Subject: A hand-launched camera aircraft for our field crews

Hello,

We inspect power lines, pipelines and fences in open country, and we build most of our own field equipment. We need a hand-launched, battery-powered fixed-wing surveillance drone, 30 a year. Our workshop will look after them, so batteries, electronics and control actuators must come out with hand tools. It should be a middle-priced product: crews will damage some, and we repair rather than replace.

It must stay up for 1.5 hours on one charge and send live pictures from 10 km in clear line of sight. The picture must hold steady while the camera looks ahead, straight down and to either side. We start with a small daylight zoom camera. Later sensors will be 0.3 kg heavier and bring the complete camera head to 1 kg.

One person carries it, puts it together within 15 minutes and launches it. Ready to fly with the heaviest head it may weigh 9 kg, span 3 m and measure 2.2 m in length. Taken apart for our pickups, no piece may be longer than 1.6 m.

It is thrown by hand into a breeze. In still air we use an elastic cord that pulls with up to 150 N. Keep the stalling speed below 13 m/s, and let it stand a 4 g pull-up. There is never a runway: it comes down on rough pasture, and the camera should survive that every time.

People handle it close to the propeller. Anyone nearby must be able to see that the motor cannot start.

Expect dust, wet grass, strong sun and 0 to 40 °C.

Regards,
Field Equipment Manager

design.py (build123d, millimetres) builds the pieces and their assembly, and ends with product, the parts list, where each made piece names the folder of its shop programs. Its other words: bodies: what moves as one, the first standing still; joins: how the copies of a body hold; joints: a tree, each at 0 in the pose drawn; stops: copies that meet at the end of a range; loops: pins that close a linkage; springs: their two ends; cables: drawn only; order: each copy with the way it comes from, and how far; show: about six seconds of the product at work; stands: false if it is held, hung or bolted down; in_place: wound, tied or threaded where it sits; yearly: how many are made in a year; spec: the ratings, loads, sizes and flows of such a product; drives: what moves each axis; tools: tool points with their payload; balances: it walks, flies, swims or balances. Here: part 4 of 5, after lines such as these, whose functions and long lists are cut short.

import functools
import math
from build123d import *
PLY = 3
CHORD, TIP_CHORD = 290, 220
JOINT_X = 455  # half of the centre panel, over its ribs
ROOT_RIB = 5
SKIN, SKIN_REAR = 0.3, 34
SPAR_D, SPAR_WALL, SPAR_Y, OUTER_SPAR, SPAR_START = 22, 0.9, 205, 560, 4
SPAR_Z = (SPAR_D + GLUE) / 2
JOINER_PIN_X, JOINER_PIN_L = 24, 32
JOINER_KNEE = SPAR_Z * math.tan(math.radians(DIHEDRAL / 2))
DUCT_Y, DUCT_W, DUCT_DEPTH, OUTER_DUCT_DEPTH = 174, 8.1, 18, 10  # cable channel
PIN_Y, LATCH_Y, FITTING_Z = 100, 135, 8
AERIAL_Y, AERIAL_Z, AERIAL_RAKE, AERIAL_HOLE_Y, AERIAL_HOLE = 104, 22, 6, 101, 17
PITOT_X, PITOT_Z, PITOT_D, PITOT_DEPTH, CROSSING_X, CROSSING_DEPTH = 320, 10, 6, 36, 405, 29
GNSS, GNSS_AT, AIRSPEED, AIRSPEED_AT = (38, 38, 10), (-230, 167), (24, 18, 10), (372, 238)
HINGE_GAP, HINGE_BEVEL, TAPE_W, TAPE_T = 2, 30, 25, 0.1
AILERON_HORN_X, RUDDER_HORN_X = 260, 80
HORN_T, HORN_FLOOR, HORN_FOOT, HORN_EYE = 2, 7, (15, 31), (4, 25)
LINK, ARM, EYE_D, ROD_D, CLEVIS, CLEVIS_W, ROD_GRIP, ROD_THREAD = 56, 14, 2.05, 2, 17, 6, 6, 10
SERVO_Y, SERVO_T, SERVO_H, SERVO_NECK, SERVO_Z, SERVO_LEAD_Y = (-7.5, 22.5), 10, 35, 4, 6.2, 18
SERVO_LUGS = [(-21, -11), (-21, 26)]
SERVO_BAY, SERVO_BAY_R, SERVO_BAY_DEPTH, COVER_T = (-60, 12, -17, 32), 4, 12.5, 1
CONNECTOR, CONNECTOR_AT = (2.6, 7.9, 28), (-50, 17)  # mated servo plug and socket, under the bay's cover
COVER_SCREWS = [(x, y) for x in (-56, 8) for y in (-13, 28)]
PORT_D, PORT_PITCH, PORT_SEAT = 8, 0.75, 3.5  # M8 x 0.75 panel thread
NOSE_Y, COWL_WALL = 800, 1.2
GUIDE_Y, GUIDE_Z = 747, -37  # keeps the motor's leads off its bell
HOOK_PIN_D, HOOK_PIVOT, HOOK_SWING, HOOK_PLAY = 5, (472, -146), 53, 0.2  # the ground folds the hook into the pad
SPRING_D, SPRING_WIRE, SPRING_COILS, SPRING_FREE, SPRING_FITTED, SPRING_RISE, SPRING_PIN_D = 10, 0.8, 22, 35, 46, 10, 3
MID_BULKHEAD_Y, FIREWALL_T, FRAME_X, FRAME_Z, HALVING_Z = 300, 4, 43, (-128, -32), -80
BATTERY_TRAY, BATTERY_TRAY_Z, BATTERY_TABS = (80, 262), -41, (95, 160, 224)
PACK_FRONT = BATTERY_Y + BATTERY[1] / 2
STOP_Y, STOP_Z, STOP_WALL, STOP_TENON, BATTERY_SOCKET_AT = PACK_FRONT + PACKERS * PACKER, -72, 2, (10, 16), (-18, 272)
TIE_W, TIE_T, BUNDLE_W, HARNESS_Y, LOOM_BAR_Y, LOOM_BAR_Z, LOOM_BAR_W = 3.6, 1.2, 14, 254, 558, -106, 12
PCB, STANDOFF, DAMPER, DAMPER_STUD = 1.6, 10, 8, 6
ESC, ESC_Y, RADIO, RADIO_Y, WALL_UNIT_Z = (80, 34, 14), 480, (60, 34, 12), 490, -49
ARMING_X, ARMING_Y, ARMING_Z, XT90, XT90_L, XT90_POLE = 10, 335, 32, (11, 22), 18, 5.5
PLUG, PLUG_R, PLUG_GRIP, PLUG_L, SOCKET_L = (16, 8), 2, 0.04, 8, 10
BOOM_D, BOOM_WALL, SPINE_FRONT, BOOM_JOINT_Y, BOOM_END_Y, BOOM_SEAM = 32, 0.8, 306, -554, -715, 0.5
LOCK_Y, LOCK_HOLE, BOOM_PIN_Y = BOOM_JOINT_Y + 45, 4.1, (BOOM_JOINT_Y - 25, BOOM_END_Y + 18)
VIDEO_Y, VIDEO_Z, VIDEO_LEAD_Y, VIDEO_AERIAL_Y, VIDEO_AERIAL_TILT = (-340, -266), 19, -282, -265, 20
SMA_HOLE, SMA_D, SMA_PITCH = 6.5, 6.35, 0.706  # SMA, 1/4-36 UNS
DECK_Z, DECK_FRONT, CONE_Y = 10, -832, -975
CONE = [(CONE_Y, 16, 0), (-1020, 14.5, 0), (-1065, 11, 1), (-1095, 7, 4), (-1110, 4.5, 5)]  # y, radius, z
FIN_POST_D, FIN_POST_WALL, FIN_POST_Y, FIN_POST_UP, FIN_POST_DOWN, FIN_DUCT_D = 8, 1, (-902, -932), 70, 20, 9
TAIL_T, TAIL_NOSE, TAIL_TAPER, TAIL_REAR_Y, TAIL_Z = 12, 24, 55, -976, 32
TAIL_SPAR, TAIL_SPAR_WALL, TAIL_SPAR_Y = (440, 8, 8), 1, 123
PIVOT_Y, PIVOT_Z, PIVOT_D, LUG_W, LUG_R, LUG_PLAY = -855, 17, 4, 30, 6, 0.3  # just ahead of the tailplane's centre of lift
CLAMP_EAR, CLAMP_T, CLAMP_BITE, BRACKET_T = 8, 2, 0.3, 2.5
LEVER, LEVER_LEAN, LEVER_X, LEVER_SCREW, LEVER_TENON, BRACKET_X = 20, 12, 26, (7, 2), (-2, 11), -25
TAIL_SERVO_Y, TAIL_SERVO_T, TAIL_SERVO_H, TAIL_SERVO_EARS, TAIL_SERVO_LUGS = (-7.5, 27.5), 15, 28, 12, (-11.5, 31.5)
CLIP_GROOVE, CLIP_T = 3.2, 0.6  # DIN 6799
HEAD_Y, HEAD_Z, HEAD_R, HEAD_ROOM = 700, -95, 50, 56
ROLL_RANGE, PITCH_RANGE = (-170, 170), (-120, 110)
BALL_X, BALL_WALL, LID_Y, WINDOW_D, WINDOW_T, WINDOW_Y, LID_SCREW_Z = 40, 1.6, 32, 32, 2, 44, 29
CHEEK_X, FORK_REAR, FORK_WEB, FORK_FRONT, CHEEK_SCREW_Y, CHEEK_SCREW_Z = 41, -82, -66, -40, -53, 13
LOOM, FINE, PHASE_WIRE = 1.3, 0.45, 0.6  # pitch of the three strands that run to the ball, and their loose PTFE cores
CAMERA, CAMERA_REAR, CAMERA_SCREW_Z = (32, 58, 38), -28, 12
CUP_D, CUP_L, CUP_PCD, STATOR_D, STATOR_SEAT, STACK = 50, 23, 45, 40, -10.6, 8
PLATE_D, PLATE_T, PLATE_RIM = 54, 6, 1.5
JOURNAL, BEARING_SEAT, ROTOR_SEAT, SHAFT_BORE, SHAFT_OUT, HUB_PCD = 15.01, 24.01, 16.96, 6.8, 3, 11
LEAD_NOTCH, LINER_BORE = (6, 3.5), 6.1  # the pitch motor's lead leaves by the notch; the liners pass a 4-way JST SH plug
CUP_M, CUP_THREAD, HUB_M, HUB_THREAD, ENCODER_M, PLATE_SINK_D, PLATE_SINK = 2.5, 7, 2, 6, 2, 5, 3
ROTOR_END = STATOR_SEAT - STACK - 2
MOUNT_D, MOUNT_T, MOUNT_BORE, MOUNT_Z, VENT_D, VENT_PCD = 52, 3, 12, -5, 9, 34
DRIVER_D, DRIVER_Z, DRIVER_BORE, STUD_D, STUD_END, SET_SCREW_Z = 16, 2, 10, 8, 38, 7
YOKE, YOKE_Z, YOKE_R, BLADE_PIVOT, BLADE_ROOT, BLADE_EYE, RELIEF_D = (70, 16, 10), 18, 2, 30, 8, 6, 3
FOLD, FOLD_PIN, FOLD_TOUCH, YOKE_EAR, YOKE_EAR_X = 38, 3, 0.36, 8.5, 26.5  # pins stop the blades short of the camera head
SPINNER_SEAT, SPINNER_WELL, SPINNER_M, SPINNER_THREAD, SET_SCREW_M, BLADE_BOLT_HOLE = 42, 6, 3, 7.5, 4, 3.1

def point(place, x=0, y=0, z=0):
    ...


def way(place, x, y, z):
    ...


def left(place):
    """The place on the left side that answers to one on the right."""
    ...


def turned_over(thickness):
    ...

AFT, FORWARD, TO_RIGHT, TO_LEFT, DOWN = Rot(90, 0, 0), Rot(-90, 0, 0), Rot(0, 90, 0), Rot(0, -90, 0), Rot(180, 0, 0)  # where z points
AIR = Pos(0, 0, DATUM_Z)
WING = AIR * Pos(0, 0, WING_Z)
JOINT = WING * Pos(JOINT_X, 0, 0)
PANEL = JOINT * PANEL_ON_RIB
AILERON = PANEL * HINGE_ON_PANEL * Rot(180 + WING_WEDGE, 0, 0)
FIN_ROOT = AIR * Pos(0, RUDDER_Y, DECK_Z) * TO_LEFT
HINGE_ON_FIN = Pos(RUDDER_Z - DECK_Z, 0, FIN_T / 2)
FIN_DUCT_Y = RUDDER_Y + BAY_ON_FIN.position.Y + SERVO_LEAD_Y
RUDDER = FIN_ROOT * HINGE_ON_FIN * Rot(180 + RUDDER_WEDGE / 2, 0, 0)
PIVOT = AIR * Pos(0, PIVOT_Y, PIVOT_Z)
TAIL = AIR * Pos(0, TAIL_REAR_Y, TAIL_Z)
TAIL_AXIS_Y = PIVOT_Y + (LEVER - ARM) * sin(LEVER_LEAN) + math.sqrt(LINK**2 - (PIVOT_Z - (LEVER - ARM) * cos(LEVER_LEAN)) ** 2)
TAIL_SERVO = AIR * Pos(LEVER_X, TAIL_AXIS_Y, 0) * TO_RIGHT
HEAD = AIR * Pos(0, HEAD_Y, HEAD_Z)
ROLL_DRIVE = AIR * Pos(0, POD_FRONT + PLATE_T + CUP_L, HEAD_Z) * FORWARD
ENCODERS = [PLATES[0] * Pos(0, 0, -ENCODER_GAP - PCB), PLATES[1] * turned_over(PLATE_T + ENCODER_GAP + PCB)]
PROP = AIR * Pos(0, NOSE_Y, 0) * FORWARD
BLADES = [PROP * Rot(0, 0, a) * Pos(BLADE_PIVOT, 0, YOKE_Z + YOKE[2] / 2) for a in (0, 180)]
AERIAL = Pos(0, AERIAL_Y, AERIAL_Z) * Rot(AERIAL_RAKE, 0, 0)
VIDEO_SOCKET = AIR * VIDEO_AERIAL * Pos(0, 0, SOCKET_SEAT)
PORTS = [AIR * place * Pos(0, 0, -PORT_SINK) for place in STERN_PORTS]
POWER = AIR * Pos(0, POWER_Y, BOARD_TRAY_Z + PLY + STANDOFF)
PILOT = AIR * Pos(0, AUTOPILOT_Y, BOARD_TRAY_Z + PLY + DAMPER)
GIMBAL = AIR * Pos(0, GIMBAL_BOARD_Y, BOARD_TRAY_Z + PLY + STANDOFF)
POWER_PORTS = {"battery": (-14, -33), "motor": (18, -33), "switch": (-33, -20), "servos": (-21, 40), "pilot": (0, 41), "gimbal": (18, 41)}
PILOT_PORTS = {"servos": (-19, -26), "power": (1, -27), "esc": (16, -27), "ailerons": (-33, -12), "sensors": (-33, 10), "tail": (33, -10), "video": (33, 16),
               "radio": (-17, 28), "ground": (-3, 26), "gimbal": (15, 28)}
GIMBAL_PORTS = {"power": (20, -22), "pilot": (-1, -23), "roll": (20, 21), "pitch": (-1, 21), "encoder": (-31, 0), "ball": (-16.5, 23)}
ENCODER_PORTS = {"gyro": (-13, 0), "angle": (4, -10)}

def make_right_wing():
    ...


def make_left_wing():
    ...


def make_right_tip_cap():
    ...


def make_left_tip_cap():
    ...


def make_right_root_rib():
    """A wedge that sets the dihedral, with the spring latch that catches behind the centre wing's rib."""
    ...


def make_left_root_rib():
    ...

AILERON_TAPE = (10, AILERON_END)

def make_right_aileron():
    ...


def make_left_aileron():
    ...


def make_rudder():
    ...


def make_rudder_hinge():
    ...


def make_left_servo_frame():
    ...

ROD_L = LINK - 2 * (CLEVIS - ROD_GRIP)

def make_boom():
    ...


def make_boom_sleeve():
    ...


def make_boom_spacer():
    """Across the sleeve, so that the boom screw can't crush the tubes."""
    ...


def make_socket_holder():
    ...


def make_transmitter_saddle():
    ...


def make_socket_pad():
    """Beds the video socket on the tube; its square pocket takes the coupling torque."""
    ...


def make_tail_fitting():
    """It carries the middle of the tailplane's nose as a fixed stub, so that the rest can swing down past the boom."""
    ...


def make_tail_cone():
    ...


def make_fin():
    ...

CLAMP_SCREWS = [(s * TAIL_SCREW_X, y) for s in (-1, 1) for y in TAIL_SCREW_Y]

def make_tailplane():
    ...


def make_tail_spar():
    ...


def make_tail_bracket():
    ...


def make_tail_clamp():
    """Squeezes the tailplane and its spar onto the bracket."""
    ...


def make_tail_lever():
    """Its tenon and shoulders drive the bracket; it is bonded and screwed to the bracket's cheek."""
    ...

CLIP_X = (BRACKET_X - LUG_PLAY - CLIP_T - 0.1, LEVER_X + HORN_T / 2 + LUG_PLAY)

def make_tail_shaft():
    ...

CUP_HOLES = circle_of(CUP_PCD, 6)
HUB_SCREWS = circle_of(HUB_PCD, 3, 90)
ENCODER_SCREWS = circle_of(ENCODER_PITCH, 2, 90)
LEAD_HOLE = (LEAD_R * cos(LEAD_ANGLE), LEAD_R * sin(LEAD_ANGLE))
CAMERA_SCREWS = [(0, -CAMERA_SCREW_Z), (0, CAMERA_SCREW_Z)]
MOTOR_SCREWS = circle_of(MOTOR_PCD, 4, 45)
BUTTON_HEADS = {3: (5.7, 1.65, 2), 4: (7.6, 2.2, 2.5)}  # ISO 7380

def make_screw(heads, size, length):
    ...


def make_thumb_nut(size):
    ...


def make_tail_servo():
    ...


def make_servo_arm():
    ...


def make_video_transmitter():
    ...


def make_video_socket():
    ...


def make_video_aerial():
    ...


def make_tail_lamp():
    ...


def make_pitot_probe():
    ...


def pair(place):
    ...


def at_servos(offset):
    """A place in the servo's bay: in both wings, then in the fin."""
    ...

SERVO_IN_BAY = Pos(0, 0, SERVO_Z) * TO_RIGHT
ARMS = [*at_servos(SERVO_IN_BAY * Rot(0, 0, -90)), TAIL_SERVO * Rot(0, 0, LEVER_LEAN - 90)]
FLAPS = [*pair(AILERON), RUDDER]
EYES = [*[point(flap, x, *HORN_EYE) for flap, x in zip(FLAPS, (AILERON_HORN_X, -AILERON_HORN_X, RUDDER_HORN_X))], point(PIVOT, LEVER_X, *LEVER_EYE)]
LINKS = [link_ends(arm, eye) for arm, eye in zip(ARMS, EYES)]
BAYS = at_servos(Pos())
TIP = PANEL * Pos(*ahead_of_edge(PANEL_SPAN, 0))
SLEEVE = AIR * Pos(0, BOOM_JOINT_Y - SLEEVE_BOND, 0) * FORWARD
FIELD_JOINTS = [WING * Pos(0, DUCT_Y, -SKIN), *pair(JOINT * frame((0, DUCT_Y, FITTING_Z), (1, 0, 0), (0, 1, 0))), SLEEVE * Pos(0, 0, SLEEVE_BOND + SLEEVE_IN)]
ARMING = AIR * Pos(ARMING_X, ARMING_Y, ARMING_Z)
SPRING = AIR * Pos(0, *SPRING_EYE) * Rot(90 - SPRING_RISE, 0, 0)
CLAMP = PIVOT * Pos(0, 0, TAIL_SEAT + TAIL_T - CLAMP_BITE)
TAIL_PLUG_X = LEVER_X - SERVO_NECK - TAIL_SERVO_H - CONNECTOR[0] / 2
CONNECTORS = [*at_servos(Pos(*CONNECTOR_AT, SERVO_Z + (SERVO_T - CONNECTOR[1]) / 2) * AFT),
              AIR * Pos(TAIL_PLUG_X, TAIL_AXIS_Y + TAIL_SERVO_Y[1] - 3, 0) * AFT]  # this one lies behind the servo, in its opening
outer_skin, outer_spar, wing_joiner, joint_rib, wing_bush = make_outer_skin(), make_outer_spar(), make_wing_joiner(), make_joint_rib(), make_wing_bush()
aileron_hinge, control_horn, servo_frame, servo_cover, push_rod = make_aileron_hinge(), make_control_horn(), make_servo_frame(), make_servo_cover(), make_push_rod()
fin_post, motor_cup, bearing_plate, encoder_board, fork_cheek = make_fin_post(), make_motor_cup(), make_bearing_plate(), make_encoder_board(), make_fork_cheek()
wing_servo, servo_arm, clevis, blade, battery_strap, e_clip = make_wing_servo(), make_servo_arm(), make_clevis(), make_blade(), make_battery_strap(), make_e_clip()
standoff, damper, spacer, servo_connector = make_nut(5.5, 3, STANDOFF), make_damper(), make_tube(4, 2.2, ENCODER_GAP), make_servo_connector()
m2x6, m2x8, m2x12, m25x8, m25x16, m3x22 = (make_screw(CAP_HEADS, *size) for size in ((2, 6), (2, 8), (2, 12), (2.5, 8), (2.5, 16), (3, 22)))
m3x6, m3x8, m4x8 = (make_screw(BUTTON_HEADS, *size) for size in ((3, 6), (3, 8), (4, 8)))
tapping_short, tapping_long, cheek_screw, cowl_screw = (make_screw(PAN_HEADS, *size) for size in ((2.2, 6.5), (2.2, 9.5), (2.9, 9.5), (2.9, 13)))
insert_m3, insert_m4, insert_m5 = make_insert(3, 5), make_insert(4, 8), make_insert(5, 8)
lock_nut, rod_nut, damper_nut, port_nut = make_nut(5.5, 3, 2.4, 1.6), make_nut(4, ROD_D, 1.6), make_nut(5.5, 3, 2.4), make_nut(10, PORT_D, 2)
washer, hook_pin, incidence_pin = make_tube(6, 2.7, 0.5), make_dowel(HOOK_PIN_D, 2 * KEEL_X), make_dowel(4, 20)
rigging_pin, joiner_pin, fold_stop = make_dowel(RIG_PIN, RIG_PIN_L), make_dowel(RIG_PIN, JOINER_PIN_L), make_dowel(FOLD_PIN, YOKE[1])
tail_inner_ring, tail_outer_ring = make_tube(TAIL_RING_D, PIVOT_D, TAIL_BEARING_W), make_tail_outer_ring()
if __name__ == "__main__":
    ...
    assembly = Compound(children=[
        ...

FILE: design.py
        WING * Pos(PITOT_X, CHORD - PITOT_DEPTH, PITOT_Z) * FORWARD * make_pitot_probe(),  # Pitot probe-1
        PANEL * make_right_wing(),  # Right wing-1
        left(PANEL) * make_left_wing(),  # Left wing-1
        *[place * outer_skin for place in (PANEL * Pos(0, 0, -SKIN), left(PANEL) * turned_over(0))],  # Outer skin
        *[place * outer_spar for place in pair(PANEL * Pos(SPAR_START, SPAR_Y, SPAR_Z) * TO_RIGHT)],  # Outer spar
        *[WING * Pos(0, SPAR_Y, SPAR_Z) * Rot(0, 0, a) * Pos(JOINT_X + ROOT_RIB - JOINER_KNEE, 0, 0) * wing_joiner for a in (0, 180)],  # Wing joiner
        *[place * joiner_pin for place in pair(PANEL * Pos(JOINER_PIN_X, SPAR_Y + JOINER_PIN_L / 2, SPAR_Z) * AFT)],  # Joiner pin
        JOINT * make_right_root_rib(),  # Right root rib-1
        left(JOINT) * make_left_root_rib(),  # Left root rib-1
        *[place * incidence_pin for place in pair(JOINT * Pos(-8, PIN_Y, FITTING_Z) * TO_RIGHT)],  # Incidence pin
        TIP * make_right_tip_cap(),  # Right tip cap-1
        left(TIP) * make_left_tip_cap(),  # Left tip cap-1
        FLAPS[0] * make_right_aileron(),  # Right aileron-1
        FLAPS[1] * make_left_aileron(),  # Left aileron-1
        *[place * aileron_hinge for place in pair(AILERON * Pos(sum(AILERON_TAPE) / 2, 0, -TAPE_T))],  # Aileron hinge
        *[flap * Pos(x, 0, 0) * control_horn for flap, x in zip(FLAPS, (AILERON_HORN_X, -AILERON_HORN_X, RUDDER_HORN_X))],  # Control horn
        *[place * servo_frame for place in BAYS[::2]],  # Servo frame
        BAYS[1] * make_left_servo_frame(),  # Left servo frame-1
        *[place * wing_servo for place in at_servos(SERVO_IN_BAY)],  # Wing servo
        *[place * servo_arm for place in ARMS[:3]],  # Servo arm
        *[place * servo_connector for place in CONNECTORS],  # Servo connector
        *[place * tapping_short for places in zip(*[at_servos(Pos(x, y, SERVO_Z - 1) * DOWN) for x, y in SERVO_LUGS]) for place in places],  # Servo screw
        *[place * servo_cover for place in (BAYS[0], BAYS[1] * turned_over(COVER_T), BAYS[2])],  # Servo cover
        *[place * tapping_short for places in zip(*[at_servos(Pos(x, y) * DOWN) for x, y in COVER_SCREWS]) for place in places],  # Cover screw
        *[end * clevis for link in LINKS for end in link],  # Clevis
        *[end * Pos(0, 0, CLEVIS_W / 2) * m2x6 for link in LINKS for end in link],  # Clevis screw
        *[link[0] * Pos(0, CLEVIS - ROD_GRIP, 0) * FORWARD * push_rod for link in LINKS],  # Push rod
        *[end * Pos(0, CLEVIS, 0) * FORWARD * rod_nut for link in LINKS for end in link],  # Rod nut

        AIR * make_boom(),  # Boom-1
        SLEEVE * make_boom_sleeve(),  # Boom sleeve-1
        AIR * Pos(0, LOCK_Y, 0) * FORWARD * make_boom_spacer(),  # Boom spacer-1
        FIELD_JOINTS[3] * make_socket_holder(),  # Socket holder-1
        AIR * Pos(-BOOM_D / 2, LOCK_Y, 0) * TO_LEFT * make_screw(BUTTON_HEADS, 4, 40),  # Boom screw-1
        AIR * Pos(BOOM_D / 2, LOCK_Y, 0) * TO_RIGHT * make_thumb_nut(4),  # Boom nut-1
        AIR * make_transmitter_saddle(),  # Transmitter saddle-1
        AIR * Pos(0, 0, VIDEO_Z) * make_video_transmitter(),  # Video transmitter-1
        AIR * make_socket_pad(),  # Socket pad-1
        VIDEO_SOCKET * make_video_socket(),  # Video socket-1
        VIDEO_SOCKET * make_video_aerial(),  # Video aerial-1
        AIR * make_tail_fitting(),  # Tail fitting-1
        AIR * make_tail_cone(),  # Tail cone-1
        AIR * Pos(0, CONE[-1][0], CONE[-1][2]) * AFT * make_tail_lamp(),  # Tail lamp-1
        TAIL_SERVO * make_tail_servo(),  # Tail servo-1
        ARMS[3] * make_servo_arm(),  # Tail servo arm-1
        *[TAIL_SERVO * Pos(0, y, 2 - TAIL_SERVO_EARS) * tapping_short for y in TAIL_SERVO_LUGS],  # Servo screw
        PIVOT * TO_RIGHT * make_tail_shaft(),  # Tail shaft-1
        *[PIVOT * Pos(x + CLIP_T, 0, 0) * TO_LEFT * e_clip for x in CLIP_X],  # E-clip
        *[seat * tail_inner_ring for seat in pair(PIVOT * Pos(LUG_W / 2, 0, 0) * TO_LEFT)],  # Tail inner ring
        *[seat * tail_outer_ring for seat in pair(PIVOT * Pos(LUG_W / 2, 0, 0) * TO_LEFT)],  # Tail outer ring
        PIVOT * make_tail_bracket(),  # Tail bracket-1
        PIVOT * Pos(LEVER_X, 0, 0) * make_tail_lever(),  # Tail lever-1
        PIVOT * Pos(LEVER_X + HORN_T / 2, *LEVER_SCREW) * TO_RIGHT * tapping_short,  # Lever screw-1
        TAIL * make_tailplane(),  # Tailplane-1
        TAIL * Pos(0, TAIL_SPAR_Y, (TAIL_SPAR[2] - TAIL_T) / 2) * make_tail_spar(),  # Tail spar-1
        *[CLAMP * Pos(x, y) * insert_m3 for x, y in CLAMP_SCREWS],  # Tail insert
        CLAMP * make_tail_clamp(),  # Tail clamp-1
        *[CLAMP * Pos(x, y, CLAMP_T) * m3x6 for x, y in CLAMP_SCREWS],  # Tail screw
        FIN_ROOT * make_fin(),  # Fin-1
        *[AIR * Pos(0, y, DECK_Z - FIN_POST_DOWN) * fin_post for y in FIN_POST_Y],  # Fin post
        RUDDER * make_rudder(),  # Rudder-1
        FIN_ROOT * HINGE_ON_FIN * make_rudder_hinge(),  # Rudder hinge-1
    ])


# ==== The product
WHITE, POD_GREY, WING_GREY, HEAD_GREY = "#f0f0ec", "#d6d7d9", "#b7bfca", "#b4b9bd"
ALU, STRONG_ALU = "aluminium 6061-T6", "aluminium 7075-T6"
X, Y, Z, NEG_X, NEG_Y, NEG_Z = (1, 0, 0), (0, 1, 0), (0, 0, 1), (-1, 0, 0), (0, -1, 0), (0, 0, -1)
COARSE = {2: 0.4, 2.5: 0.45, 3: 0.5, 4: 0.7, 5: 0.8, 8: 1.25, SMA_D: SMA_PITCH}
WING_SERVO = "thin wing servo 30 x 10 x 35, metal gears, 7.4 V, 0.65 N m, 0.08 s"
MINI_SERVO = "mini servo 35 x 15 x 28, metal gears, 7.4 V, 1 N m, 0.1 s"
MOTOR = "brushless outrunner motor 5055, 400 KV, 22.2 V, 1100 W, shaft 6"
TORQUE_MOTOR = "frameless torque motor 40 x 8, bore 17, 0.1 N m, gimbal winding 12 V 1 A"


def made(material, finish, *names, **more):
    return {name: {"folder": name.lower().replace(" ", "_"), "material": material, "finish": finish, **more} for name in names}


def standard(size, *names, **more):
    return {name: {"bought": size, **more} for name in names}


def unit(name, sold_as, material, finish, grams, *threads):
    return {name: {"bought": sold_as, "material": material, "finish": finish, "grams": grams, **({"threads": threads} if threads else {})}}


def thread(size, start, end, male=False, pitch=None):
    return {"male": male, "d": size, "pitch": pitch or COARSE[size], "from": start, "to": end}


def tapped(size, centres, z0, z1):
    return [thread(size, (x, y, z0), (x, y, z1)) for x, y in centres]


def copies(name, first, last):
    return [f"{name}-{k}" for k in range(first, last + 1)]


def joined(how, host, *guests):
    return [[guest, host, how] for guest in guests]


def put(direction, travel, *names):
    return {"put": list(names), "from": direction, "travel": travel}


def group(name, first, *steps):
    return {"group": name, "steps": [{"put": [first]}, *steps]}


def hinge(name, on, place, axis, **more):
    return {"name": name, "type": "hinge", "on": on, "moves": name, "at": point(place), "axis": axis, **more}


def run(*corners, place=AIR, body="airframe"):
    return [(body, Vector(point(place, *corner))) for corner in corners]


def cable(diameter, colour, *runs):
    """A cable from corner to corner, each bend as wide as the straights allow."""
    corners = [corner for part in runs for corner in part]
    legs = [b - a for (_, a), (_, b) in zip(corners, corners[1:])]
    through = [(*corners[0], legs[0])]
    for k, ((body, at), before, after) in enumerate(zip(corners[1:], legs, legs[1:])):
        back = min(6 * diameter + 4, before.length * (0.48 if k else 0.95), after.length * (0.48 if k < len(legs) - 2 else 0.95))
        through += [(body, at - before.normalized() * back, before), (body, at + after.normalized() * back, after)]
    through.append((*corners[-1], legs[-1]))
    return {"d": diameter, "finish": f"{colour} rubber", "through": [[body, tuple(at), tuple(heading.normalized())] for body, at, heading in through]}


def ribbon(diameter, colours, across, *runs):
    """Cores side by side."""
    shifts = [Vector(across) * (diameter * (k - (len(colours) - 1) / 2)) for k in range(len(colours))]
    return [cable(diameter, colour, *[[(body, at + shift) for body, at in part] for part in runs]) for colour, shift in zip(colours, shifts)]


def rising(board, port, height, beside=0):
    """From a board's socket straight up."""
    return run((port[0] + beside, port[1], PCB), (port[0] + beside, port[1], PCB + height), place=board)


def falling(*where):
    return rising(*where)[::-1]


PAIR, PHASES, SERVO_CORES, DATA_CORES = ("red", "black"), ("red", "yellow", "black"), ("brown", "red", "orange"), ("red", "black", "green", "white")
GNSS_CORES = (*DATA_CORES, "yellow", "orange")  # supply, the compass's bus and the receiver's serial pair
SURFACES = ["right aileron", "left aileron", "rudder", "tailplane"]
SURFACE_RANGES = [(-20, 15), (-20, 15), (-25, 25), (-45, 20)]  # trailing edge up is negative
SURFACE_PLACES = [*FLAPS, PIVOT]
CORES, FLAP_COPIES = ["Right wing-1", "Left wing-1", "Fin-1"], ["Right aileron-1", "Left aileron-1", "Rudder-1"]
TAPES, SERVO_FRAMES = ["Aileron hinge-1", "Aileron hinge-2", "Rudder hinge-1"], ["Servo frame-1", "Left servo frame-1", "Servo frame-2"]
SERVOS = [*zip(copies("Wing servo", 1, 3), copies("Servo arm", 1, 3)), ("Tail servo-1", "Tail servo arm-1")]
STRIPS = [f"{hand} {end} strip-1" for hand in ("Right", "Left") for end in ("rear", "front")]


def surface_joints(k):
    name, axis = SURFACES[k], way(SURFACE_PLACES[k], *X)
    return [hinge(name, "airframe", SURFACE_PLACES[k], axis, range=SURFACE_RANGES[k], **({"flexes": TAPES[k]} if k < 3 else {})),
            hinge(f"{name} servo", "airframe", ARMS[k], axis),
            hinge(f"{name} link", f"{name} servo", LINKS[k][0], axis)]


def link_steps(k):
    front, rear = LINKS[k]
    return [group(f"link {k + 1}", f"Push rod-{k + 1}", *[put(way(end, *Y), 12, f"{piece}-{2 * k + n}") for piece in ("Rod nut", "Clevis") for n, end in ((1, rear), (2, front))]),
            put(way(ARMS[k], *Y), 25, f"@link {k + 1}"), put(way(front, *Z), 10, *copies("Clevis screw", 2 * k + 1, 2 * k + 2))]


def surface_steps(k):
    out = way(BAYS[k], *NEG_Z)
    return [put(out, 25, SERVO_FRAMES[k]), put(out, 25, *SERVOS[k]), put(out, 20, f"Servo connector-{k + 1}", *copies("Servo screw", 2 * k + 1, 2 * k + 2)),
            put(out, 20, f"Servo cover-{k + 1}"), put(out, 12, *copies("Cover screw", 4 * k + 1, 4 * k + 4)),
            group(f"flap {k + 1}", FLAP_COPIES[k], put(way(FLAPS[k], *Z), 20, f"Control horn-{k + 1}"), put(way(FLAPS[k], *NEG_Z), 10, TAPES[k])),
            put(way(BAYS[k], *NEG_Y), 30, f"@flap {k + 1}"), *link_steps(k)]


def panel_group(k, hand):
    under, outboard, inboard, n = way(BAYS[k], *NEG_Z), way(pair(PANEL * TO_RIGHT)[k], *Z), way(pair(PANEL * TO_LEFT)[k], *Z), k + 1
    across = (NEG_X, X)[k]
    return group(f"{hand.lower()} panel", CORES[k], group(f"spar {n}", f"Outer spar-{n}", put(inboard, 170, f"Wing joiner-{n}"), put(Y, 40, f"Joiner pin-{n}")), put(under, 40, f"@spar {n}"),
                 group(f"root {n}", f"{hand} root rib-1", put(across, 25, f"Incidence pin-{n}", f"Field plug-{n + 1}")), put(across, 190, f"@root {n}"),
                 put(under, 20, f"Outer skin-{n}"), put(outboard, 20, f"{hand} tip cap-1"), *surface_steps(k))


def bay_leads(k, *duct):
    """From the duct to the plug under the cover, and on to the servo with slack enough to lift the plug out."""
    (x, y), z, inner = CONNECTOR_AT, SERVO_Z + (SERVO_T - CONNECTOR[1]) / 2, -SERVO_NECK - SERVO_H
    turn, back = y - CONNECTOR[2] - 4, inner - 3.6
    feed, lead = ([("airframe", at_servos(Pos(*corner, z))[k].position) for corner in corners] for corners in (
        [(SERVO_BAY[0] - 8, y + 4), (x, y + 5), (x, y)], [(x, y - CONNECTOR[2]), (x, turn), (back, turn), (back, SERVO_LEAD_Y), (inner, SERVO_LEAD_Y)]))
    return [*ribbon(1.2, SERVO_CORES, way(BAYS[k], *Z), *duct, feed), *ribbon(1.2, SERVO_CORES, way(BAYS[k], *Z), lead)]


def aileron_leads(k):
    s = 1 - 2 * k
    return [*ribbon(1.2, SERVO_CORES, Y, run((s * PLUG[0] / 2, DUCT_Y, 3), (s * 60, DUCT_Y, 3), (s * 380, DUCT_Y, FITTING_Z), (s * (JOINT_X - SOCKET_L), DUCT_Y, FITTING_Z), place=WING)),
            *bay_leads(k, run((0, 0, PLUG_L), place=FIELD_JOINTS[k + 1]), run((s * 60, DUCT_Y, 7), (s * 150, DUCT_Y, 7), place=pair(PANEL)[k]))]


def in_boom(x, z):
    """From the boom's socket aft, past the spacer."""
    start = FIELD_JOINTS[3].position.Y - SOCKET_L
    return run((x, start, z / 4), (x, start - 12, z / 4), (x, LOCK_Y + 8, z), (x, BOOM_JOINT_Y, z))


def on_loom_bar(x):
    return run((x, LOOM_BAR_Y - 13, -84), *[(x, LOOM_BAR_Y + dy, LOOM_BAR_Z + PLY + 0.9) for dy in (-12, 12)])


def in_harness(x, diameter):
    """Forward through the tie on the battery tray."""
    return run(*[(x, HARNESS_Y + dy, BATTERY_TRAY_Z + PLY + diameter / 2 + 0.1) for dy in (-20, 56)])


def into_ball(strand, port, beside=0):
    """From the gimbal board through the roll shaft, the left cheek and the pitch stub; the strands lie one above the other."""
    z, cheek = strand * LOOM, 3.5 - HEAD_R
    return [rising(GIMBAL, GIMBAL_PORTS[port], 14, beside), on_loom_bar(2.3 * strand), run((0, 582, HEAD_Z + z)),
            run((0, CHEEK_SCREW_Y - 1.5, z), (cheek, CHEEK_SCREW_Y - 1.5, z), (cheek, 0, z), place=HEAD, body="camera roll"), slack_turn((0, z))]


def slack_turn(*corners):
    """Beside the camera, where the pitch's travel bends the cores instead of wringing them."""
    return in_ball(*[(-CAMERA[0] / 2 - 3.5, y, z) for y, z in corners])


def in_ball(*corners):
    return run(*corners, place=HEAD, body="camera pitch")


ESC_X, ESC_REAR, ESC_FRONT, RADIO_REAR = FRAME_X - 6, ESC_Y - ESC[0] / 2, ESC_Y + ESC[0] / 2, RADIO_Y - RADIO[0] / 2
POLE = 3.6  # half the pitch of an XT60 plug
HEAVY = 5  # silicone wire, 10 AWG

ROLL_LEAD, NOTCH_X = (LEAD_HOLE[0], HEAD_Z - LEAD_HOLE[1]), BALL_X - CUP_L + LEAD_NOTCH[1] / 2
PORT_THREAD = thread(PORT_D, (0, 0, 0), (0, 0, -16), True, PORT_PITCH)

product = {
    "name": "Hand-launched fixed-wing surveillance drone",
    "yearly": 30,
    "pieces": {
        **made("plywood", "birch plywood", "Side frame", "Rear bulkhead", "Middle bulkhead", "Battery tray", "Board tray", "Loom bar"),
        **made("plywood", f"{POD_GREY} paint", "Front bulkhead", "Belly hatch"),
        **made("plywood", f"{WING_GREY} paint", "Joint rib"),
        **made("ASA", f"{POD_GREY} plastic", "Upper shell", "Lower shell"),
        **made("ASA", f"{WING_GREY} plastic", "Centre skin", "Outer skin"),
        **made("ASA", f"{WHITE} plastic", "Servo cover"),
        **made("PA12", f"{POD_GREY} paint", "Nose cowl", "Stern cap", "Top hatch", "Wing saddle"),
        **made("PA12", f"{WHITE} paint", "Right tip cap", "Left tip cap", "Tail fitting", "Tail cone", "Air scoop", "Socket pad"),
        **made("PA12", f"{HEAD_GREY} paint", "Head collar", "Gimbal fork", "Fork cheek", "Camera ball", "Ball lid"),
        **made("PA12", "white plastic", "Hatch frame", "Hatch beam", "Hook block", "Tray cleat", "Arming bracket", "Wing bush", "Right root rib", "Left root rib",
               "Servo frame", "Left servo frame", "Boom spacer", "Socket holder", "Battery stop", "Nose frame",
               "Right rear strip", "Left rear strip", "Right front strip", "Left front strip"),
        **made("PA12", "black plastic", "Outlet grille", "Transmitter saddle", "Tail bracket"),
        **made("foam", f"{WING_GREY} paint", "Centre wing", "Right wing", "Left wing", "Right aileron", "Left aileron", "Tailplane"),  # rigid structural PET foam of 150 kg/m3, sealed
        **made("foam", f"{WHITE} paint", "Fin", "Rudder"),  # the same rigid foam
        **made("foam", f"{POD_GREY} plastic", "Belly pad", "Belly gasket"),  # expanded polypropylene and soft EPDM sponge
        **made("foam", "dark grey foam", "Battery pad", "Battery packer"),  # expanded polypropylene
        **made("PET", f"{WING_GREY} plastic", "Sensor patch"),
        **made("PET", f"{WING_GREY} plastic", "Aileron hinge", flexible=True),
        **made("PET", f"{WHITE} plastic", "Rudder hinge", flexible=True),
        **made("phenolic laminate", "black plastic", "Control horn", "Tail lever"),
        **made("phenolic laminate", f"{WHITE} paint", "Tail clamp"),
        **made("FR4", "green", "Power board", "Autopilot", "Gimbal board", "Encoder board"),
        **made("acrylic", "clear", "Camera window"),
        **made(STRONG_ALU, f"{WHITE} paint", "Spine", "Boom"),
        **made(ALU, "aluminium", "Wing joiner", "Fin post", "Tail spar", "Boom sleeve", "Motor mount"),
        **made("acetal (POM)", f"{WHITE} plastic", "Spinner"),
        **made(ALU, "aluminium", "Motor cup", threads=tapped(CUP_M, CUP_HOLES, -CUP_L, CUP_THREAD - CUP_L)),
        **made(ALU, "aluminium", "Bearing plate", threads=tapped(ENCODER_M, ENCODER_SCREWS, 0, PLATE_T)),
        **made(STRONG_ALU, "aluminium", "Centre spar", "Outer spar", "Propeller yoke", "Hook keel"),
        **made(STRONG_ALU, "aluminium", "Roll shaft", "Pitch shaft", "Pitch stub", threads=tapped(HUB_M, HUB_SCREWS, SHAFT_OUT, SHAFT_OUT - HUB_THREAD)),
        **made(STRONG_ALU, "aluminium", "Propeller driver", threads=[
            thread(STUD_D, (0, 0, STUD_END), (0, 0, YOKE_Z + YOKE[2] - 1), True), thread(SPINNER_M, (0, 0, STUD_END), (0, 0, STUD_END - SPINNER_THREAD)),
            *[thread(SET_SCREW_M, (s * DRIVER_D / 2, 0, SET_SCREW_Z), (s * 2, 0, SET_SCREW_Z)) for s in (-1, 1)]]),
        **made(STRONG_ALU, "black anodised aluminium", "Launch hook"),
        **made("stainless steel 303", "stainless steel", "Tail shaft"),
        **made("stainless steel 304", "stainless steel", "Hook spring"),
        **made("phenolic laminate", "brown plastic", "Hub washer"),
        **made("stainless steel 304", "stainless steel", "Push rod", threads=[thread(ROD_D, (0, 0, z), (0, 0, abs(z - ROD_THREAD)), True) for z in (0, ROD_L)]),
        # Machine screws that take no thread locker (see joins) are bought with a nylon locking patch
        **standard("ISO4762 M2x6", "Clevis screw"), **standard("ISO4762 M2x8", "Hub screw", "Camera screw"), **standard("ISO4762 M2x12", "Encoder screw"),
        **standard("ISO4762 M2.5x8", "Cup screw"), **standard("ISO4762 M2.5x16", "Head screw"),
        **standard("ISO4762 M3x10", "Spinner screw"), **standard("ISO7089 M2.5", "Head washer"), **standard("DIN466 M4", "Boom nut"),
        **standard("ISO7380 M3x6", "Board screw", "Tail screw"), **standard("ISO7380 M3x8", "Hatch screw", "Tray screw", "Nose screw"),
        **standard("ISO7380 M4x8", "Motor screw"), **standard("ISO7380 M4x40", "Boom screw"), **standard("ISO4026 M4x5", "Set screw"),
        **standard("TAPPING 2.2x6.5", "Servo screw", "Cover screw", "Lever screw"), **standard("TAPPING 2.2x9.5", "Plate screw", "Lid screw"),
        **standard("TAPPING 2.9x9.5", "Cheek screw"), **standard("TAPPING 2.9x13", "Cowl screw", "Cleat screw"),
        **standard("INSERT M3x5", "Hatch insert", "Tail insert", "Nose insert"), **standard("INSERT M4x8", "Belly insert"), **standard("INSERT M5x8", "Saddle insert"),
        **standard("ISO10511 M3", "Blade nut"), **standard("ISO7040 M8", "Propeller nut"), **standard("ISO4032 M3", "Damper nut"), **standard("ISO4032 M2", "Rod nut"), **standard("DIN6799 3.2", "E-clip"),
        **standard("ISO2338 5x16", "Hook pin"), **standard("ISO2338 3x10", "Stop pin"), **standard("ISO2338 4x20", "Incidence pin"),
        **standard("ISO2338 3x16", "Fold pin", "Spring pin"), **standard("ISO2338 3x6", "Rigging pin"), **standard("ISO2338 3x32", "Joiner pin"),
        **standard("BEARING 6802", "Inner ring", "Outer ring"),
        **unit("Tail inner ring", "flanged ball bearing F684-2RS, 4 x 9 x 4", "stainless steel 304", "steel", 0.4),
        **unit("Tail outer ring", "flanged ball bearing F684-2RS, 4 x 9 x 4", "stainless steel 304", "steel", 0.8),
        **unit("Hatch seal", "self-adhesive EPDM sponge tape 4 x 2, 480 long", "foam", "black foam", 0.6),
        **unit("Wing screw", "knurled thumb screw M5 x 50, low head, with locking patch", ALU, f"{WING_GREY} paint", 6, thread(5, (0, 0, 0), (0, 0, -50), True)),
        **unit("Belly screw", "flanged button head screw M4 x 10, with locking patch", "stainless steel 304", "stainless steel", 1.6, thread(4, (0, 0, 0), (0, 0, -10), True)),
        **unit("Blade bolt", "folding propeller pivot bolt M3 x 22, class 12.9, plain shank 15", "steel", "blackened steel", 1.6, thread(3, (0, 0, -15), (0, 0, -22), True)),
        **unit("Standoff", "hexagon standoff M3 x 10, female-female, 5.5 across flats, aluminium", ALU, "aluminium", 0.5, thread(3, (0, 0, 0), (0, 0, STANDOFF))),
        **unit("Damper", "rubber buffer mount 8 x 8 M3, two studs 6 mm", "rubber", "black rubber", 1.8,
               thread(3, (0, 0, 0), (0, 0, -DAMPER_STUD), True), thread(3, (0, 0, DAMPER), (0, 0, DAMPER + DAMPER_STUD), True)),
        **standard("cable tie 3.6 x 140, nylon, 180 N", "Controller tie", "Radio tie", "Harness tie", "Loom tie", material="PA6", finish="black plastic", grams=0.7, flexible=True),
        **unit("Port nut", "thin panel nut M8x0.75, hexagon 10, 2 thick, brass", "brass", "nickel", 0.7, thread(PORT_D, (0, 0, 0), (0, 0, 2), pitch=PORT_PITCH)),
        **unit("Servo connector", "in-line servo plug, 3 pins, 3 A, with its socket", "PA6", "black plastic", 0.8),
        **unit("Encoder spacer", "spacer sleeve 2.2 x 4 x 5", "PA6", "white plastic", 0.1),
        **unit("Roll liner", "flanged PTFE cable sleeve 6.7 x 6.1, 35 long", "PTFE", "white plastic", 0.6),
        **unit("Pitch liner", "flanged PTFE cable sleeve 6.7 x 6.1, 12.5 long", "PTFE", "white plastic", 0.2),
        **unit("Lead bush", "nylon cable sleeve 5.9 x 5, 6 long", "PA6", "white plastic", 0.1),
        **unit("Clevis", "aluminium clevis M2, tapped for its pin screw", ALU, "aluminium", 1, thread(2, (0, CLEVIS, 0), (0, 9.5, 0)), thread(2, (0, 0, -1.15), (0, 0, -CLEVIS_W / 2))),
        **unit("Wing servo", WING_SERVO, ALU, "black plastic", 26), **unit("Servo arm", WING_SERVO, "acetal (POM)", "white plastic", 2),
        **unit("Tail servo", MINI_SERVO, ALU, "black plastic", 36), **unit("Tail servo arm", MINI_SERVO, "acetal (POM)", "white plastic", 2),
        **unit("Motor stator", MOTOR, "copper", "copper", 185, *tapped(4, MOTOR_SCREWS, 0, -7)), **unit("Motor rotor", MOTOR, "steel", "blackened steel", 135),
        **unit("Blade", "carbon folding propeller blade 16 x 8, root 8, hole 3", "carbon fibre", "black plastic", 17),
        **unit("Torque stator", TORQUE_MOTOR, "copper", "copper", 60), **unit("Torque rotor", TORQUE_MOTOR, "steel", "nickel", 22.4),
        **unit("Ring magnet", "ring magnet 24 x 15 x 2.5, magnetised across", "neodymium", "nickel", 5.1),
        **unit("Camera", "zoom block camera 10x with electronic image stabilisation, 12 V 3 W, serial control, analogue video", ALU, "black plastic", 110,
               *[thread(2, (x, CAMERA_REAR, z), (x, CAMERA_REAR + 5, z)) for x, z in CAMERA_SCREWS]),
        **unit("Battery", "lithium-ion battery pack 6S4P of steel-cased 21700 cells, 22.2 V 20 Ah, with protection board, 60 A fuse and thermistor, cells good for 15 A each", "lithium cells", "#27467d plastic", 1950),
        **unit("Battery strap", "hook-and-loop cinch strap 20 x 450, with buckle", "fabric", "black fabric", 9),
        **unit("Motor controller", "brushless speed controller 80 A, 6S, with brake and bullet plugs", ALU, "#a8281e paint", 80),
        **unit("Command radio", "radio modem 900 MHz, 5 V 4 W", ALU, "aluminium", 25),
        **unit("Video transmitter", "video transmitter 2.4 GHz, 12 V 5 W", ALU, "black paint", 38),
        **unit("Satellite receiver", "GNSS receiver module with compass, 5 V 0.3 W", "ABS", "black plastic", 20),
        **unit("Airspeed sensor", "differential pressure sensor module, 5 V", "ABS", "black plastic", 4),
        **unit("Pitot probe", "pitot-static probe 6 x 112", ALU, "aluminium", 6),
        **unit("Aerial base", "SMA aerial base with side lead", "brass", "black plastic", 6, thread(SMA_D, (0, 0, 20), (0, 0, 14), True)),
        **unit("Aerial", "SMA whip aerial 900 MHz, 212 long", "ABS", "black plastic", 20, thread(SMA_D, (0, 0, 0), (0, 0, 7))),
        **unit("Video socket", "SMA bulkhead socket", "brass", "brass", 3, thread(SMA_D, (0, 0, 7), (0, 0, 2), True)),
        **unit("Video aerial", "SMA elbow aerial 2.4 GHz with knuckle", "ABS", "black plastic", 10, thread(SMA_D, (0, 0, 2), (0, 0, 8))),
        **unit("Tail lamp", "infrared LED beacon 7.4 V 0.3 W", "PC", "black plastic", 2),
        **unit("Power switch", "sealed latching push switch 8 mm, 30 V 0.5 A", "PA6", "black plastic", 4, PORT_THREAD),
        **unit("Ground socket", "sealed data socket 8 mm, 4 pins, with cap", "PA6", "black plastic", 4, PORT_THREAD),
        **unit("Arming socket", "XT90 anti-spark socket 90 A", "PA6", "yellow plastic", 8), **unit("Arming plug", "XT90 arming plug 90 A, bridged", "PA6", "red plastic", 12),
        **unit("Battery socket", "XT90 anti-spark socket 90 A, with XT60 tail", "PA6", "yellow plastic", 8), **unit("Battery plug", "XT90 plug 90 A", "PA6", "yellow plastic", 7),
        **unit("Field socket", "keyed socket, 12 pins, 3 A", "PA6", "black plastic", 2), **unit("Field plug", "keyed plug, 12 pins, 3 A", "PA6", "black plastic", 2),
    },
    "bodies": {
        "airframe": ["Side frame-1"],
        "propeller": ["Motor rotor-1", "Propeller driver-1", "Propeller yoke-1", "Propeller nut-1", "Spinner-1", "Spinner screw-1",
                      *copies("Set screw", 1, 2), *copies("Blade bolt", 1, 2), *copies("Blade nut", 1, 2), *copies("Fold pin", 1, 2)],
        "blade 1": ["Blade-1"], "blade 2": ["Blade-2"], "hook": ["Launch hook-1"],
        "camera roll": ["Roll shaft-1", "Gimbal fork-1", "Pitch shaft-1", "Pitch stub-1", "Roll liner-1", "Pitch liner-1", "Hub washer-1", *copies("Fork cheek", 1, 2), *copies("Torque rotor", 1, 2),
                        *copies("Inner ring", 1, 4), *copies("Ring magnet", 1, 2), *copies("Hub screw", 1, 9), *copies("Cheek screw", 1, 4)],
        "camera pitch": ["Camera ball-1", "Camera-1", "Ball lid-1", "Camera window-1", "Motor cup-2", "Bearing plate-2", "Torque stator-2", "Encoder board-2", "Stop pin-1",
                         *copies("Outer ring", 3, 4), *copies("Encoder spacer", 3, 4), *copies("Encoder screw", 3, 4), *copies("Cup screw", 3, 4),
                         *copies("Plate screw", 1, 2), *copies("Camera screw", 1, 2), *copies("Lid screw", 1, 2)],
        **{name: [FLAP_COPIES[k], f"Control horn-{k + 1}"] for k, name in enumerate(SURFACES[:3])},
        "tailplane": ["Tailplane-1", "Tail spar-1", "Tail bracket-1", "Tail lever-1", "Lever screw-1", "Tail clamp-1", "Tail shaft-1",
                      *copies("E-clip", 1, 2), *copies("Tail inner ring", 1, 2), *copies("Tail insert", 1, 4), *copies("Tail screw", 1, 4)],
        **{f"{name} servo": [SERVOS[k][1]] for k, name in enumerate(SURFACES)},
        **{f"{name} link": [f"Push rod-{k + 1}", *[f"{piece}-{2 * k + n}" for piece in ("Clevis", "Clevis screw", "Rod nut") for n in (1, 2)]] for k, name in enumerate(SURFACES)},
    },
    "joins": [
        # Bonded for good
        *[join for side_frame in copies("Side frame", 1, 2) for join in
          joined("glue", side_frame, "Rear bulkhead-1", "Middle bulkhead-1", "Nose frame-1", "Battery tray-1", "Battery stop-1", "Loom bar-1", *copies("Hatch beam", 1, 2))],
        *[join for shell in ("Upper shell-1", "Lower shell-1") for join in joined("glue", shell, "Rear bulkhead-1", "Middle bulkhead-1", "Nose frame-1", *STRIPS)],
        *joined("glue", "Spine-1", "Rear bulkhead-1", "Middle bulkhead-1", "Wing saddle-1", "Transmitter saddle-1", "Socket pad-1"),
        *joined("glue", "Wing saddle-1", "Middle bulkhead-1", "Rigging pin-1"), *joined("glue", "Socket pad-1", "Video socket-1"), *joined("glue", "Battery stop-1", "Battery socket-1"),
        *joined("glue", "Upper shell-1", "Hatch frame-1", "Wing saddle-1", "Arming bracket-1", *copies("Air scoop", 1, 2)), *joined("glue", "Stern cap-1", "Rear bulkhead-1", "Outlet grille-1"),
        *joined("glue", "Battery tray-1", "Battery pad-1"), *joined("glue", "Board tray-1", *copies("Tray cleat", 1, 2)),
        *joined("glue", "Wing saddle-1", "Aerial base-1", "Field socket-1"), *joined("glue", "Arming bracket-1", "Middle bulkhead-1", "Arming socket-1"),
        *joined("glue", "Belly hatch-1", "Belly pad-1", "Belly gasket-1", "Hook block-1"),
        *[join for keel in copies("Hook keel", 1, 2) for join in joined("glue", keel, "Hook block-1", "Belly hatch-1")],
        *joined("glue", "Nose cowl-1", "Motor mount-1"), *joined("glue", "Front bulkhead-1", "Head collar-1"), *joined("glue", "Ball lid-1", "Camera window-1"),
        *[[f"Torque stator-{k}", f"Motor cup-{k}", "glue"] for k in (1, 2)], *joined("glue", "Bearing plate-1", "Lead bush-1"),
        *joined("glue", "Roll shaft-1", "Torque rotor-1", "Ring magnet-1"), *joined("glue", "Pitch shaft-1", "Torque rotor-2"), *joined("glue", "Pitch stub-1", "Ring magnet-2"),
        *[[f"Outer ring-{k + 1}", seat, "glue"] for k, seat in enumerate(("Motor cup-1", "Bearing plate-1", "Motor cup-2", "Bearing plate-2"))],  # H7 with retaining compound
        *joined("glue", "Centre wing-1", "Centre spar-1", "Centre skin-1", "Field plug-1", "Pitot probe-1", *copies("Joint rib", 1, 2), *copies("Wing bush", 1, 2)),
        *[join for k, hand in ((1, "Right"), (2, "Left")) for join in (
            *joined("glue", f"Joint rib-{k}", "Centre spar-1", f"Field socket-{k + 1}"), *joined("glue", f"Outer spar-{k}", f"Wing joiner-{k}", f"Joiner pin-{k}"),
            *joined("glue", f"{hand} wing-1", f"Outer spar-{k}", f"Outer skin-{k}", f"{hand} root rib-1", f"{hand} tip cap-1"),
            *joined("glue", f"{hand} root rib-1", f"Incidence pin-{k}", f"Field plug-{k + 1}"))],
        *[join for k in range(3) for join in (*joined("glue", CORES[k], SERVO_FRAMES[k], TAPES[k]), *joined("glue", FLAP_COPIES[k], f"Control horn-{k + 1}", TAPES[k]))],
        *joined("glue", "Boom-1", "Boom sleeve-1", "Tail fitting-1", *copies("Rigging pin", 2, 3)),
        *joined("glue", "Boom sleeve-1", "Boom spacer-1", "Socket holder-1"), *joined("glue", "Socket holder-1", "Field socket-4"),
        *joined("glue", "Tail fitting-1", "Tail cone-1", "Fin-1", *copies("Fin post", 1, 2)), *joined("glue", "Tail bracket-1", "Tail lever-1"),
        *joined("glue", "Fin-1", *copies("Fin post", 1, 2)), *joined("glue", "Tail cone-1", "Tail lamp-1"), *joined("glue", "Tailplane-1", "Tail spar-1"),
        # Tape that peels off
        *joined("glue", "Centre wing-1", "Satellite receiver-1", "Airspeed sensor-1"), *joined("glue", "Centre skin-1", *copies("Sensor patch", 1, 2)),
        *joined("glue", "Transmitter saddle-1", "Video transmitter-1"), *joined("glue", "Hatch frame-1", "Hatch seal-1"),
        # Hook-and-loop dots
        *joined("glue", "Battery stop-1", "Battery packer-1"), *joined("glue", "Battery packer-2", "Battery packer-1", "Battery packer-3"),
        # Thread locker that a key undoes
        *[[f"Clevis screw-{k}", f"Clevis-{k}", "glue"] for k in range(1, 9)], *[[f"Damper nut-{k + n}", f"Damper-{k}", "glue"] for k in range(1, 5) for n in (0, 4)],
        *joined("glue", "Motor stator-1", *copies("Motor screw", 1, 4)), *joined("glue", "Propeller driver-1", "Spinner screw-1", *copies("Set screw", 1, 2)),
        # Knurled and set with heat
        *joined("press", "Hatch frame-1", *copies("Hatch insert", 1, 2)), *joined("press", "Wing saddle-1", *copies("Saddle insert", 1, 2)),
        *[[f"Belly insert-{k + 1}", host, "press"] for k, host in enumerate(("Stern cap-1", "Hatch beam-1", "Hatch beam-2"))],
        *joined("press", "Tail bracket-1", *copies("Tail insert", 1, 4)),
        # Plugged by hand and held by their contacts' springs
        *joined("press", "Arming socket-1", "Arming plug-1"), *joined("press", "Battery socket-1", "Battery plug-1"),
        *[[f"Field plug-{k}", f"Field socket-{k}", "press"] for k in (1, 2, 3, 4)],
        # Pressed: m6 pins in reamed holes, bearings on k5 journals
        *[join for keel in copies("Hook keel", 1, 2) for join in joined("press", keel, "Spring pin-1", *copies("Hook pin", 1, 2))],
        *joined("press", "Tail fitting-1", *copies("Tail outer ring", 1, 2)),
        *joined("press", "Motor cup-2", "Stop pin-1"), *joined("press", "Propeller yoke-1", *copies("Fold pin", 1, 2)),
        *[[f"Inner ring-{k + 1}", shaft, "press"] for k, shaft in enumerate(("Roll shaft-1", "Roll shaft-1", "Pitch shaft-1", "Pitch stub-1"))],
        # Buckled straps and ratchet ties
        *[join for strap in copies("Battery strap", 1, 2) for join in joined("tie", strap, "Battery-1", "Battery tray-1")],
        *[join for tie in copies("Controller tie", 1, 2) for join in joined("tie", tie, "Motor controller-1", "Side frame-2")],
        *[join for tie in copies("Radio tie", 1, 2) for join in joined("tie", tie, "Command radio-1", "Side frame-1")],
        *joined("tie", "Battery tray-1", "Harness tie-1"), *joined("tie", "Loom bar-1", "Loom tie-1"),
        # A latch only keeps its panel from sliding off. The lift goes through the joiner, a slip fit in the centre spar that has no join
        ["Right root rib-1", "Joint rib-1", "snap"], ["Left root rib-1", "Joint rib-2", "snap"],
    ],
    "joints": [
        hinge("propeller", "airframe", PROP, Y),
        *[hinge(f"blade {k + 1}", "propeller", place, way(place, *Y), range=(0, FOLD), holds_by="load") for k, place in enumerate(BLADES)],
        hinge("hook", "airframe", AIR * Pos(0, *HOOK_PIVOT), NEG_X, range=(0, HOOK_SWING)),
        hinge("camera roll", "airframe", HEAD, Y, range=ROLL_RANGE),
        hinge("camera pitch", "camera roll", HEAD, X, range=PITCH_RANGE),
        *[joint for k in range(4) for joint in surface_joints(k)],
    ],
    "stops": [*[{"joint": f"blade {k}", "at": at, "between": [f"Blade-{k}", stop]} for k in (1, 2) for at, stop in ((0, "Propeller yoke-1"), (FOLD, f"Fold pin-{k}"))],
              *[{"joint": "hook", "at": at, "between": ["Launch hook-1", "Hook pin-2"]} for at in (0, HOOK_SWING)]],
    "springs": [{"copy": "Hook spring-1", "from": ["hook", point(SPRING)], "to": ["airframe", point(SPRING, z=SPRING_FITTED)]}],
    "loops": [{"between": [f"{name} link", name], "at": EYES[k], "axis": way(SURFACE_PLACES[k], *X)} for k, name in enumerate(SURFACES)],
    # A servo is rated at a third of its stall torque; horn over arm gears it 1.8 or more at ailerons and rudder, 1.4 or more at the tailplane.
    "drives": [
        {"joint": "propeller", "by": ["Motor stator-1", "Motor rotor-1"], "rated": 0.8, "peak": 1.2, "speed": 45000},
        *[{"joint": name, "by": [f"Torque stator-{k}", f"Torque rotor-{k}"], "rated": 0.1, "peak": 0.17, "speed": 120} for k, name in ((1, "camera roll"), (2, "camera pitch"))],
        *[{"joint": name, "by": SERVOS[k], "rated": 0.39, "peak": 1.15, "speed": 400} for k, name in enumerate(SURFACES[:3])],
        {"joint": "tailplane", "by": SERVOS[3], "rated": 0.42, "peak": 1.27, "speed": 400},
    ],
    "tools": [{"on": "Camera-1", "at": point(HEAD), "payload_kg": 0.3}],  # the heaviest sensor that brings the head to 1 kg
    "balances": True,
    "stands": False,
    # Rail    source                                   load
    # 22.2 V  battery, 60 A fuse, shunt, arming plug   motor controller (80 A) and propeller motor, which the autopilot holds to 50 A; pulling the plug is the stop
    # 22.2 V  10 A fuse on the power board             the four converters
    # 12 V    power board, 5 A                         gimbal board (a three-phase bridge for each torque motor, 2.5 A), camera, video transmitter
    # 7.4 V   power board, wing converter, 5 A         two aileron servos, 1.9 A each at stall; every servo has its own 3 A pins in each plug
    # 7.4 V   power board, tail converter, 5 A         tailplane servo 2.4 A and rudder servo 1.9 A at stall, tail lamp
    # 5 V     power board, 3 A                         autopilot, command radio, satellite receiver, airspeed sensor
    # 3.3 V   regulators on autopilot and gimbal board processors, inertial sensor, barometer, both encoder boards with their gyros
    # The power switch enables the converters, so it cuts servos and gimbal; while it is armed for flight the autopilot holds them on.
    # No board has two like sockets with unlike pins: radio JST XH 4, ground station SH 4, gimbal data PH 5, gimbal supply PH 4.
    # The head's leads end in JST SH and Pico-EZmate plugs, which pass the liners and the lead bush one after another.
    "cables": [
        *[lead for colour, s in (("black", -1), ("red", 1)) for x, y in [(BATTERY_SOCKET_AT[0] + s * XT90_POLE, BATTERY_SOCKET_AT[1])] for lead in (
            cable(HEAVY, colour, run((x, PACK_FRONT, -104), (x, STOP_Y, -118), (x, y, -118), (x, y, STOP_Z - XT90_L))),
            cable(HEAVY, colour, run((x, y, STOP_Z + XT90_L), (x, y, -35)), falling(POWER, POWER_PORTS["battery"], 55, s * POLE)))],
        cable(HEAVY, "red", rising(POWER, POWER_PORTS["motor"], 25, -POLE), run((0, -XT90_POLE, -60), (0, -XT90_POLE, -XT90_L), place=ARMING)),
        cable(HEAVY, "red", run((0, XT90_POLE, -XT90_L), (0, XT90_POLE, -60), place=ARMING), run((ESC_X, 400, -40), (ESC_X, ESC_REAR, -40))),
        cable(HEAVY, "black", rising(POWER, POWER_PORTS["motor"], 22, POLE), run((ESC_X, 390, -50), (ESC_X, ESC_REAR, -50))),
        *[cable(HEAVY, colour, run((ESC_X, ESC_FRONT, WALL_UNIT_Z + 1.6 * x), (ESC_X, 545, WALL_UNIT_Z + 1.6 * x), (x, 585, -16), (x, 670, -16), (x, GUIDE_Y - 17, GUIDE_Z),
                                   (x, GUIDE_Y + 17, GUIDE_Z), (x, NOSE_Y + MOUNT_Z - 12, -28.3))) for x, colour in ((-HEAVY, "red"), (0, "yellow"), (HEAVY, "black"))],
        cable(2, "white", rising(PILOT, PILOT_PORTS["esc"], 38), run((ESC_X, 424, -60), (ESC_X, ESC_REAR, -60))),
        cable(3, "red", rising(POWER, POWER_PORTS["pilot"], 24), falling(PILOT, PILOT_PORTS["power"], 24)),
        cable(4, "red", rising(POWER, POWER_PORTS["servos"], 32), falling(PILOT, PILOT_PORTS["servos"], 32)),
        cable(3, "red", rising(POWER, POWER_PORTS["gimbal"], 22), run((24, 440, -77)), falling(GIMBAL, GIMBAL_PORTS["power"], 22)),
        cable(2.5, "grey", rising(PILOT, PILOT_PORTS["gimbal"], 18), falling(GIMBAL, GIMBAL_PORTS["pilot"], 18)),
        cable(2, "grey", rising(PILOT, PILOT_PORTS["radio"], 30), run((-16, 444, -58), (-ESC_X, 444, -56), (-ESC_X, RADIO_REAR, -56))),
        cable(1.8, "brown", run((-ESC_X, RADIO_REAR, -42), (-ESC_X, 448, -42), (-15, 400, -34)), in_harness(5.6, 1.8)[::-1],
              run((21, 205, -28), (20, 192, 6), (9, 178, AERIAL_Z), (9, 141, AERIAL_Z), (0, 130, AERIAL_Z + 4), (0, AERIAL_Y + 5, AERIAL_Z + 4))),
        *ribbon(1.2, PAIR, (1, -1, 0), run((0, 0, -16), (0, 0, -30), place=PORTS[0]), run((-8, 58, -32), (-8, 210, -32)), in_harness(-5.7, 1.2),
                falling(POWER, POWER_PORTS["switch"], 45)),
        cable(2, "grey", run((0, 0, -16), (0, 0, -30), place=PORTS[1]), run((-3, 58, -33), (2, 210, -33)), in_harness(3.5, 2), falling(PILOT, PILOT_PORTS["ground"], 50)),
        *[cable(diameter, "orange", rising(PILOT, PILOT_PORTS[port], rise), run((x - 21, 400, -42)), in_harness(x, diameter)[::-1],
                run((-21, 219 + x, -28), (-21, 219 + x, 4), (x - 9, 206 + x, 28), (x, 192, 31), (x, DUCT_Y + PLUG[1] / 2, 31)))
          for port, diameter, x, rise in (("ailerons", 4, -2.4, 22), ("sensors", 2.5, 1, 30))],
        *aileron_leads(0), *aileron_leads(1),
        *ribbon(1, GNSS_CORES, Y, run((-PLUG[0] / 2, DUCT_Y, 6), (-24, DUCT_Y, 15), (-170, DUCT_Y, 15), (-190, GNSS_AT[1], 21), (GNSS_AT[0] + GNSS[0] / 2, GNSS_AT[1], 21), place=WING)),
        *ribbon(1, DATA_CORES, (1, 1, 0), run((PLUG[0] / 2, DUCT_Y, 6), (24, DUCT_Y, 15), (340, DUCT_Y, 15), (CROSSING_X, 160, 18), (CROSSING_X, 188, 25.5), (CROSSING_X, 218, 25.5),
                                              (CROSSING_X, 238, 20), (384, 238, 20), place=WING)),
        *[cable(2.5, "white", run((PITOT_X, CHORD - PITOT_DEPTH, PITOT_Z + dz), (PITOT_X, y, PITOT_Z + dz), (345, y, 20), (360, y, 20), place=WING)) for dz, y in ((-1.4, 234), (1.4, 241))],
        cable(4, "orange", rising(PILOT, PILOT_PORTS["tail"], 28), run((0, 440, -60), (0, 495, -36), (0, 495, 0)), run((0, 0, PLUG_L), place=FIELD_JOINTS[3])),  # its loop pays out as the boom comes off
        cable(2.2, "yellow", rising(PILOT, PILOT_PORTS["video"], 20), run((14, 455, -60), (2, 440, 7), (0, VIDEO_LEAD_Y + 1.2, 7), (0, VIDEO_LEAD_Y + 1.2, VIDEO_Z))),
        cable(1.2, "brown", run((0, VIDEO_LEAD_Y - 1.5, VIDEO_Z), (0, VIDEO_LEAD_Y - 1.5, 8), (-4, VIDEO_LEAD_Y, 2)), run((0, 0, -13), (0, 0, -4), place=VIDEO_SOCKET)),
        *ribbon(1.2, SERVO_CORES, Z, in_boom(3, -8), run((6, -610, 0), (-7, -640, 4), (7, -670, 4), (-6, -700, 4), (6, -730, 0)), run((0, 0, -14), (0, 0, 0), place=CONNECTORS[3])),  # slack, to draw the plug out
        *ribbon(1.2, SERVO_CORES, Z, run((0, 0, CONNECTOR[2]), place=CONNECTORS[3]), run((TAIL_PLUG_X, TAIL_AXIS_Y - 40, 0), (2, TAIL_AXIS_Y - 40, 0), (2, TAIL_AXIS_Y + TAIL_SERVO_Y[0], 0))),
        *bay_leads(2, in_boom(-5, -8), run((-10.5, BOOM_END_Y + 60, -1), (-10.5, FIN_DUCT_Y + 20, -1), (0, FIN_DUCT_Y, -4), (0, FIN_DUCT_Y, DECK_Z))),
        *ribbon(1, PAIR, X, in_boom(-1, -8), run((-9.8, BOOM_END_Y, -6), (-9.8, FIN_DUCT_Y + 15, -6), (0, -1000, -4), (0, -1080, 4), (0, CONE[-1][0] + 10, CONE[-1][2]))),
        *ribbon(PHASE_WIRE, PHASES, X, rising(GIMBAL, GIMBAL_PORTS["roll"], 14), on_loom_bar(4.6), run((ROLL_LEAD[0], 586, ROLL_LEAD[1])),
                run((*LEAD_HOLE, ROTOR_END - 1.6), place=ROLL_DRIVE)),
        *[core for port, cores, x in (("gyro", DATA_CORES, -4.2), ("angle", PAIR, -5.5)) for core in ribbon(
            FINE, cores, X, rising(GIMBAL, GIMBAL_PORTS["encoder"], 18, x + 5), on_loom_bar(x), run((*ENCODER_PORTS[port], -12), (*ENCODER_PORTS[port], 0), place=ENCODERS[0]))],
        *ribbon(FINE, (*DATA_CORES, "yellow"), (1, 1, 0), *into_ball(0, "ball", 5), slack_turn((22, 6), (22, 16), (4, 16)), in_ball((-CAMERA[0] / 2, 4, 16))),
        *[core for port, cores, strand, y in (("gyro", DATA_CORES, -1, 20), ("angle", ("yellow",), -1.5, -14)) for core in ribbon(
            FINE, cores, (1, 1, 0), *into_ball(strand, "ball", 5 * strand), slack_turn((0, -14), (y, -14)),
            run((*ENCODER_PORTS[port], -8), (*ENCODER_PORTS[port], 0), place=ENCODERS[1], body="camera pitch"))],
        *ribbon(PHASE_WIRE, PHASES, (1, 1, 0), *into_ball(1, "pitch"), slack_turn((0, 11), (-22, 11), (CAMERA_REAR - 4, -21)),
                in_ball((NOTCH_X, CAMERA_REAR - 4, -21), (NOTCH_X, CAMERA_REAR - 4, 0), (NOTCH_X, 1.5 - STATOR_D / 2, 0))),
    ],
    "order": [
        {"put": ["Side frame-1"]},
        put(X, 30, "Battery tray-1", "Loom bar-1", *copies("Hatch beam", 1, 2)), put(X, 100, "Battery stop-1"), put(X, 30, "Side frame-2"),
        put(NEG_Z, 15, *copies("Belly insert", 2, 3)), put(NEG_Z, 100, "Battery pad-1", "Battery socket-1"),
        group("spine", "Spine-1", put(Y, 230, "Wing saddle-1"), put(X, 20, "Rigging pin-1"), put(Z, 20, *copies("Saddle insert", 1, 2), "Field socket-1"), put(way(AERIAL, *Z), 20, "Aerial base-1"),
              put(Y, 30, "Middle bulkhead-1"), put(Y, 20, "Arming bracket-1"), put(Z, 30, "Arming socket-1")),
        put(Z, 130, "@spine"), put(NEG_Y, 640, "Rear bulkhead-1"), put(Y, 30, "Nose frame-1"),
